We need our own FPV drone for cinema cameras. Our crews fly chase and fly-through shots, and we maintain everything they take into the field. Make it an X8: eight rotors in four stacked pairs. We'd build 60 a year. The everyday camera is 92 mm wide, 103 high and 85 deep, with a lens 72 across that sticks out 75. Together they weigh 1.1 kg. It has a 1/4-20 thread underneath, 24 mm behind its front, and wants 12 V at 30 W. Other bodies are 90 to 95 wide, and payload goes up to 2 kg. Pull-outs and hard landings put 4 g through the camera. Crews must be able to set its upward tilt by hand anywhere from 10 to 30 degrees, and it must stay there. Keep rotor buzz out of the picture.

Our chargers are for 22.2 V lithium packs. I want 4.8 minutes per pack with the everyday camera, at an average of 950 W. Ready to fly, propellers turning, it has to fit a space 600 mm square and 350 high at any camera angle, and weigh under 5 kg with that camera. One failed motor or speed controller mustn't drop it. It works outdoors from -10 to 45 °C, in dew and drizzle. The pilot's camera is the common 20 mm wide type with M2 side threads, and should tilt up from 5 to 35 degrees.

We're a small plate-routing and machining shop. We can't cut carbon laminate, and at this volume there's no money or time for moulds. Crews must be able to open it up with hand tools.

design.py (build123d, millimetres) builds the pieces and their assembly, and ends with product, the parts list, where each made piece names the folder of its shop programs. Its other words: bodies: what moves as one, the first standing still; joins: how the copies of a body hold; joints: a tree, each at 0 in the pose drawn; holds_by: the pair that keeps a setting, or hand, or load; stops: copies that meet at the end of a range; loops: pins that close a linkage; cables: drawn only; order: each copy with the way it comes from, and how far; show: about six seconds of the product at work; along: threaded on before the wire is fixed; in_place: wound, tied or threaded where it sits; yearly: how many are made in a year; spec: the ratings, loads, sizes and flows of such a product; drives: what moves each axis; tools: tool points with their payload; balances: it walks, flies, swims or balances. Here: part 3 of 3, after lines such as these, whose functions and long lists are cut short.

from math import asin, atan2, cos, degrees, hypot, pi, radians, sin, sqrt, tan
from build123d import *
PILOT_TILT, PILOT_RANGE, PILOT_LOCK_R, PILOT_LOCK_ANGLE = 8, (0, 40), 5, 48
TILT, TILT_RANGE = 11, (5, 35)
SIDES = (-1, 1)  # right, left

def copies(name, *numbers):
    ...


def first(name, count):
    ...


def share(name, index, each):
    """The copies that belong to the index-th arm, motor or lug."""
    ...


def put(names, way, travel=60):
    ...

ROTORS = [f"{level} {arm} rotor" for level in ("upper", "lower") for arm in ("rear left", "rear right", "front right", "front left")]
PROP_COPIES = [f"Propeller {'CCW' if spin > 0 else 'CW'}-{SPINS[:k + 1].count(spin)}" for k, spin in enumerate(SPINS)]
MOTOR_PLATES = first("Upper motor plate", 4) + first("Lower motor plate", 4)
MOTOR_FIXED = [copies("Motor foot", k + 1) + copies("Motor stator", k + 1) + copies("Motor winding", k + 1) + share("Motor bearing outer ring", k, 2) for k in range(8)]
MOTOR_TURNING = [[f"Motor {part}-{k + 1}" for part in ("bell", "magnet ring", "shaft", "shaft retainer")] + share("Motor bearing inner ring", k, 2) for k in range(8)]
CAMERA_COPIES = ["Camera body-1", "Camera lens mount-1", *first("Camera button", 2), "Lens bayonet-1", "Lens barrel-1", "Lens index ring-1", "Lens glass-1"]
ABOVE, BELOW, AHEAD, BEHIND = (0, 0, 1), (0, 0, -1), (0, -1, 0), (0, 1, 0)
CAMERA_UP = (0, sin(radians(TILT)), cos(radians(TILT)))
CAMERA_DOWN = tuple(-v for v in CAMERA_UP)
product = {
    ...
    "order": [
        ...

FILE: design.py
        # Each arm stays on its two dowels until the deck is bolted down
        *[step for k in range(4) for step in ({"group": f"arm {k + 1}", "steps": [put([f"Arm-{k + 1}"], ABOVE), put(share("Tip dowel", k, 2), ABOVE)]}, put([f"@arm {k + 1}"], ABOVE))],
        put(["Deck-1"], ABOVE), put(first("Heel screw, thread lock", 8), ABOVE), put(first("Root bolt", 4), ABOVE), put(first("Root nut", 4), BELOW),
        *[{"group": f"motor {k + 1}", "steps": [put([MOTOR_PLATES[k]], way), *([put(share("Tip press nut", k - 4, 4), BELOW)] if k > 3 else []),
                                                put(MOTOR_FIXED[k] + MOTOR_TURNING[k], way), put(share("Motor screw, thread lock", k, 4), [-v for v in way])]} for k, way in enumerate([ABOVE] * 4 + [BELOW] * 4)],
        *[step for k in range(4) for step in (put([f"@motor {k + 1}"], ABOVE), put([f"@motor {k + 5}"], BELOW), put(share("Tip screw, thread lock", k, 4), ABOVE))],
        put(share("Wire cover", 0, 4), ABOVE), put(share("Wire cover", 1, 4), BELOW),
        put(["Aerial holder-1"], ABOVE), put(first("Holder screw, thread lock", 2), ABOVE), put(["Receiver-1", "Satellite module-1", "Camera socket-1"], ABOVE),
        put(["Level control aerial-1"], BEHIND, 20), put(["Upright control aerial-1"], ABOVE, 20),
        # The socket and the four feed wires are soldered into the loose board on a preheater
        {"group": "power", "steps": [put(["Distribution board-1"], BELOW), put(["Battery socket-1"], BELOW)]},
        # The craft lies on its back from here until the floor is on. Leads are laid into the plate's throats, soldered and plugged before the walls go on
        put(first("Lead grommet", 2), ABOVE), put(["Thermal pad-1", *first("Board spacer", 8)], BELOW), put(["@power"], BELOW), put(first("Board nut", 4), BELOW),
        put(["Speed controller-1"], BELOW), put(first("Stack spacer", 4), BELOW), put(["Speed controller-2"], BELOW), put(first("Threaded spacer, thread lock", 4), BELOW),
        {"group": "controller", "steps": [put(["Flight controller board-1"], BELOW), put(first("Board grommet", 4), BELOW)]},
        put(["@controller"], BELOW), put(first("Stack nut", 4), BELOW),
        put(["Video unit-1"], BELOW), put(first("Video unit screw, thread lock", 4), ABOVE),
        {"group": "nose", "steps": [put(["Nose-1"], ABOVE), put(["Pilot camera-1", "Pilot camera lens-1"], AHEAD), put(copies("Pilot camera screw, thread lock", 1, 3), (-1, 0, 0), 25), put(copies("Pilot camera screw, thread lock", 2, 4), (1, 0, 0), 25)]},
        put(["@nose"], BELOW), put(["Tail cap-1"], BELOW), put(["Left wall-1", "Right wall-1"], BELOW),
        {"group": "floor", "steps": [put(["Floor-1"], BELOW), put(first("Floor press nut", 4), ABOVE),
                                     *[step for k in range(2) for step in (put([f"Leg-{k + 1}"], BELOW), put(share("Leg screw, thread lock", k, 2), ABOVE))],
                                     put(first("Battery plate spacer", 4), BELOW), put(["Battery plate-1"], BELOW),
                                     put(first("Battery plate screw, thread lock", 4), BELOW), put(["Battery pad-1"], BELOW)]},
        put(["@floor"], BELOW), put(first("Floor screw, thread lock", 8), BELOW),
        *[step for k in range(4) for step in (
            {"group": f"lug {k + 1}", "steps": [put([f"Lug-{k + 1}"], ABOVE), put([f"Damper-{2 * k + 1}"], (-1, 0, 0), 20), put([f"Damper-{2 * k + 2}"], (1, 0, 0), 20)]}, put([f"@lug {k + 1}"], ABOVE))],
        put(first("Lug screw, thread lock", 8), ABOVE),
        *[put([f"Rear sleeve-{n}", f"Front sleeve-{n}"], (s, 0, 0), 25) for n, s in enumerate(SIDES, 1)],
        *[{"group": f"rail {n}", "steps": [put([f"Rail-{n}"], ABOVE), put([f"Clamp stud-{n}"], (-s, 0, 0), 25)]} for n, s in enumerate(SIDES, 1)],
        {"group": "cradle", "steps": [
            put(["Platform-1"], CAMERA_UP), put(["Camera pad-1"], CAMERA_UP),
            *[put(names, (s, 0, 0), 25) for k, s in enumerate(SIDES) for names in ([f"@rail {k + 1}"], share("Rail screw, thread lock", k, 2))],
            put(CAMERA_COPIES, CAMERA_UP), put(["Camera screw-1"], CAMERA_DOWN)]},
        put(["@cradle"], ABOVE, 80),
        *[step for n, s in enumerate(SIDES, 1) for step in (
            {"group": f"stay {n}", "steps": [put([f"Stay-{n}"], ABOVE), put([f"Stay press nut-{n}"], (-s, 0, 0), 20), put([f"Lock collar-{n}"], (s, 0, 0), 20), put([f"Steady screw-{n}"], (s, 0, 0), 30), put([f"Steady tip-{n}"], (-s, 0, 0), 20)]},
            put([f"Clamp washer-{n}"], (s, 0, 0), 20), put([f"@stay {n}"], (s, 0, 0), 30), put([f"Rear pivot bolt-{n}", f"Front pivot bolt-{n}", f"Clamp washer-{n + 2}"], (s, 0, 0), 35), put([f"Clamp nut-{n}"], (s, 0, 0), 25),
            put(copies("Pivot washer", n, n + 2), (-s, 0, 0), 15), put(copies("Pivot nut", n, n + 2), (-s, 0, 0), 15))],
        *[put([f"Antenna {part}-{n}" for part in ("plug", "stalk", "cap")], ABOVE, 15) for n in (1, 2)],
        put(["Battery-1", "Battery end pad-1"], BELOW), {"put": first("Battery strap", 2), "in_place": "tied"}, put(["Camera plug-1"], BEHIND, 15), put(["Battery plug-1"], BEHIND, 30),
        put(PROP_COPIES[:4], ABOVE, 30), put(PROP_COPIES[4:], BELOW, 30), put(share("Shaft lock nut", 0, 4), ABOVE, 20), put(share("Shaft lock nut", 1, 4), BELOW, 20),
    ],
    "show": [
        {"move": {"camera tilt": TILT_RANGE[1] - TILT, "pilot camera tilt": PILOT_RANGE[1] - PILOT_TILT}, "seconds": 1.2},
        {"move": {name: 360 for name in ROTORS}, "seconds": 1.2, "steady": True},
        {"move": {name: 2160 for name in ROTORS}, "seconds": 2.6, "steady": True},
        {"move": {"camera tilt": 0, "pilot camera tilt": 0, **{name: 2520 for name in ROTORS}}, "seconds": 1.2},
    ],
    "spec": {"grams": 4100, "volts": 22.2, "watts": 950, "run_hours": 0.08, "use": "outdoor", "celsius": [-10, 45],
             "mates": [["Camera screw-1", "1/4-20"]],
             "loads": [{"on": f"Upper motor plate-{k + 1}", "newtons": 55, "way": list(ABOVE)} for k in range(4)] + [{"on": "Platform-1", "newtons": 80, "way": list(BELOW)}]},
}
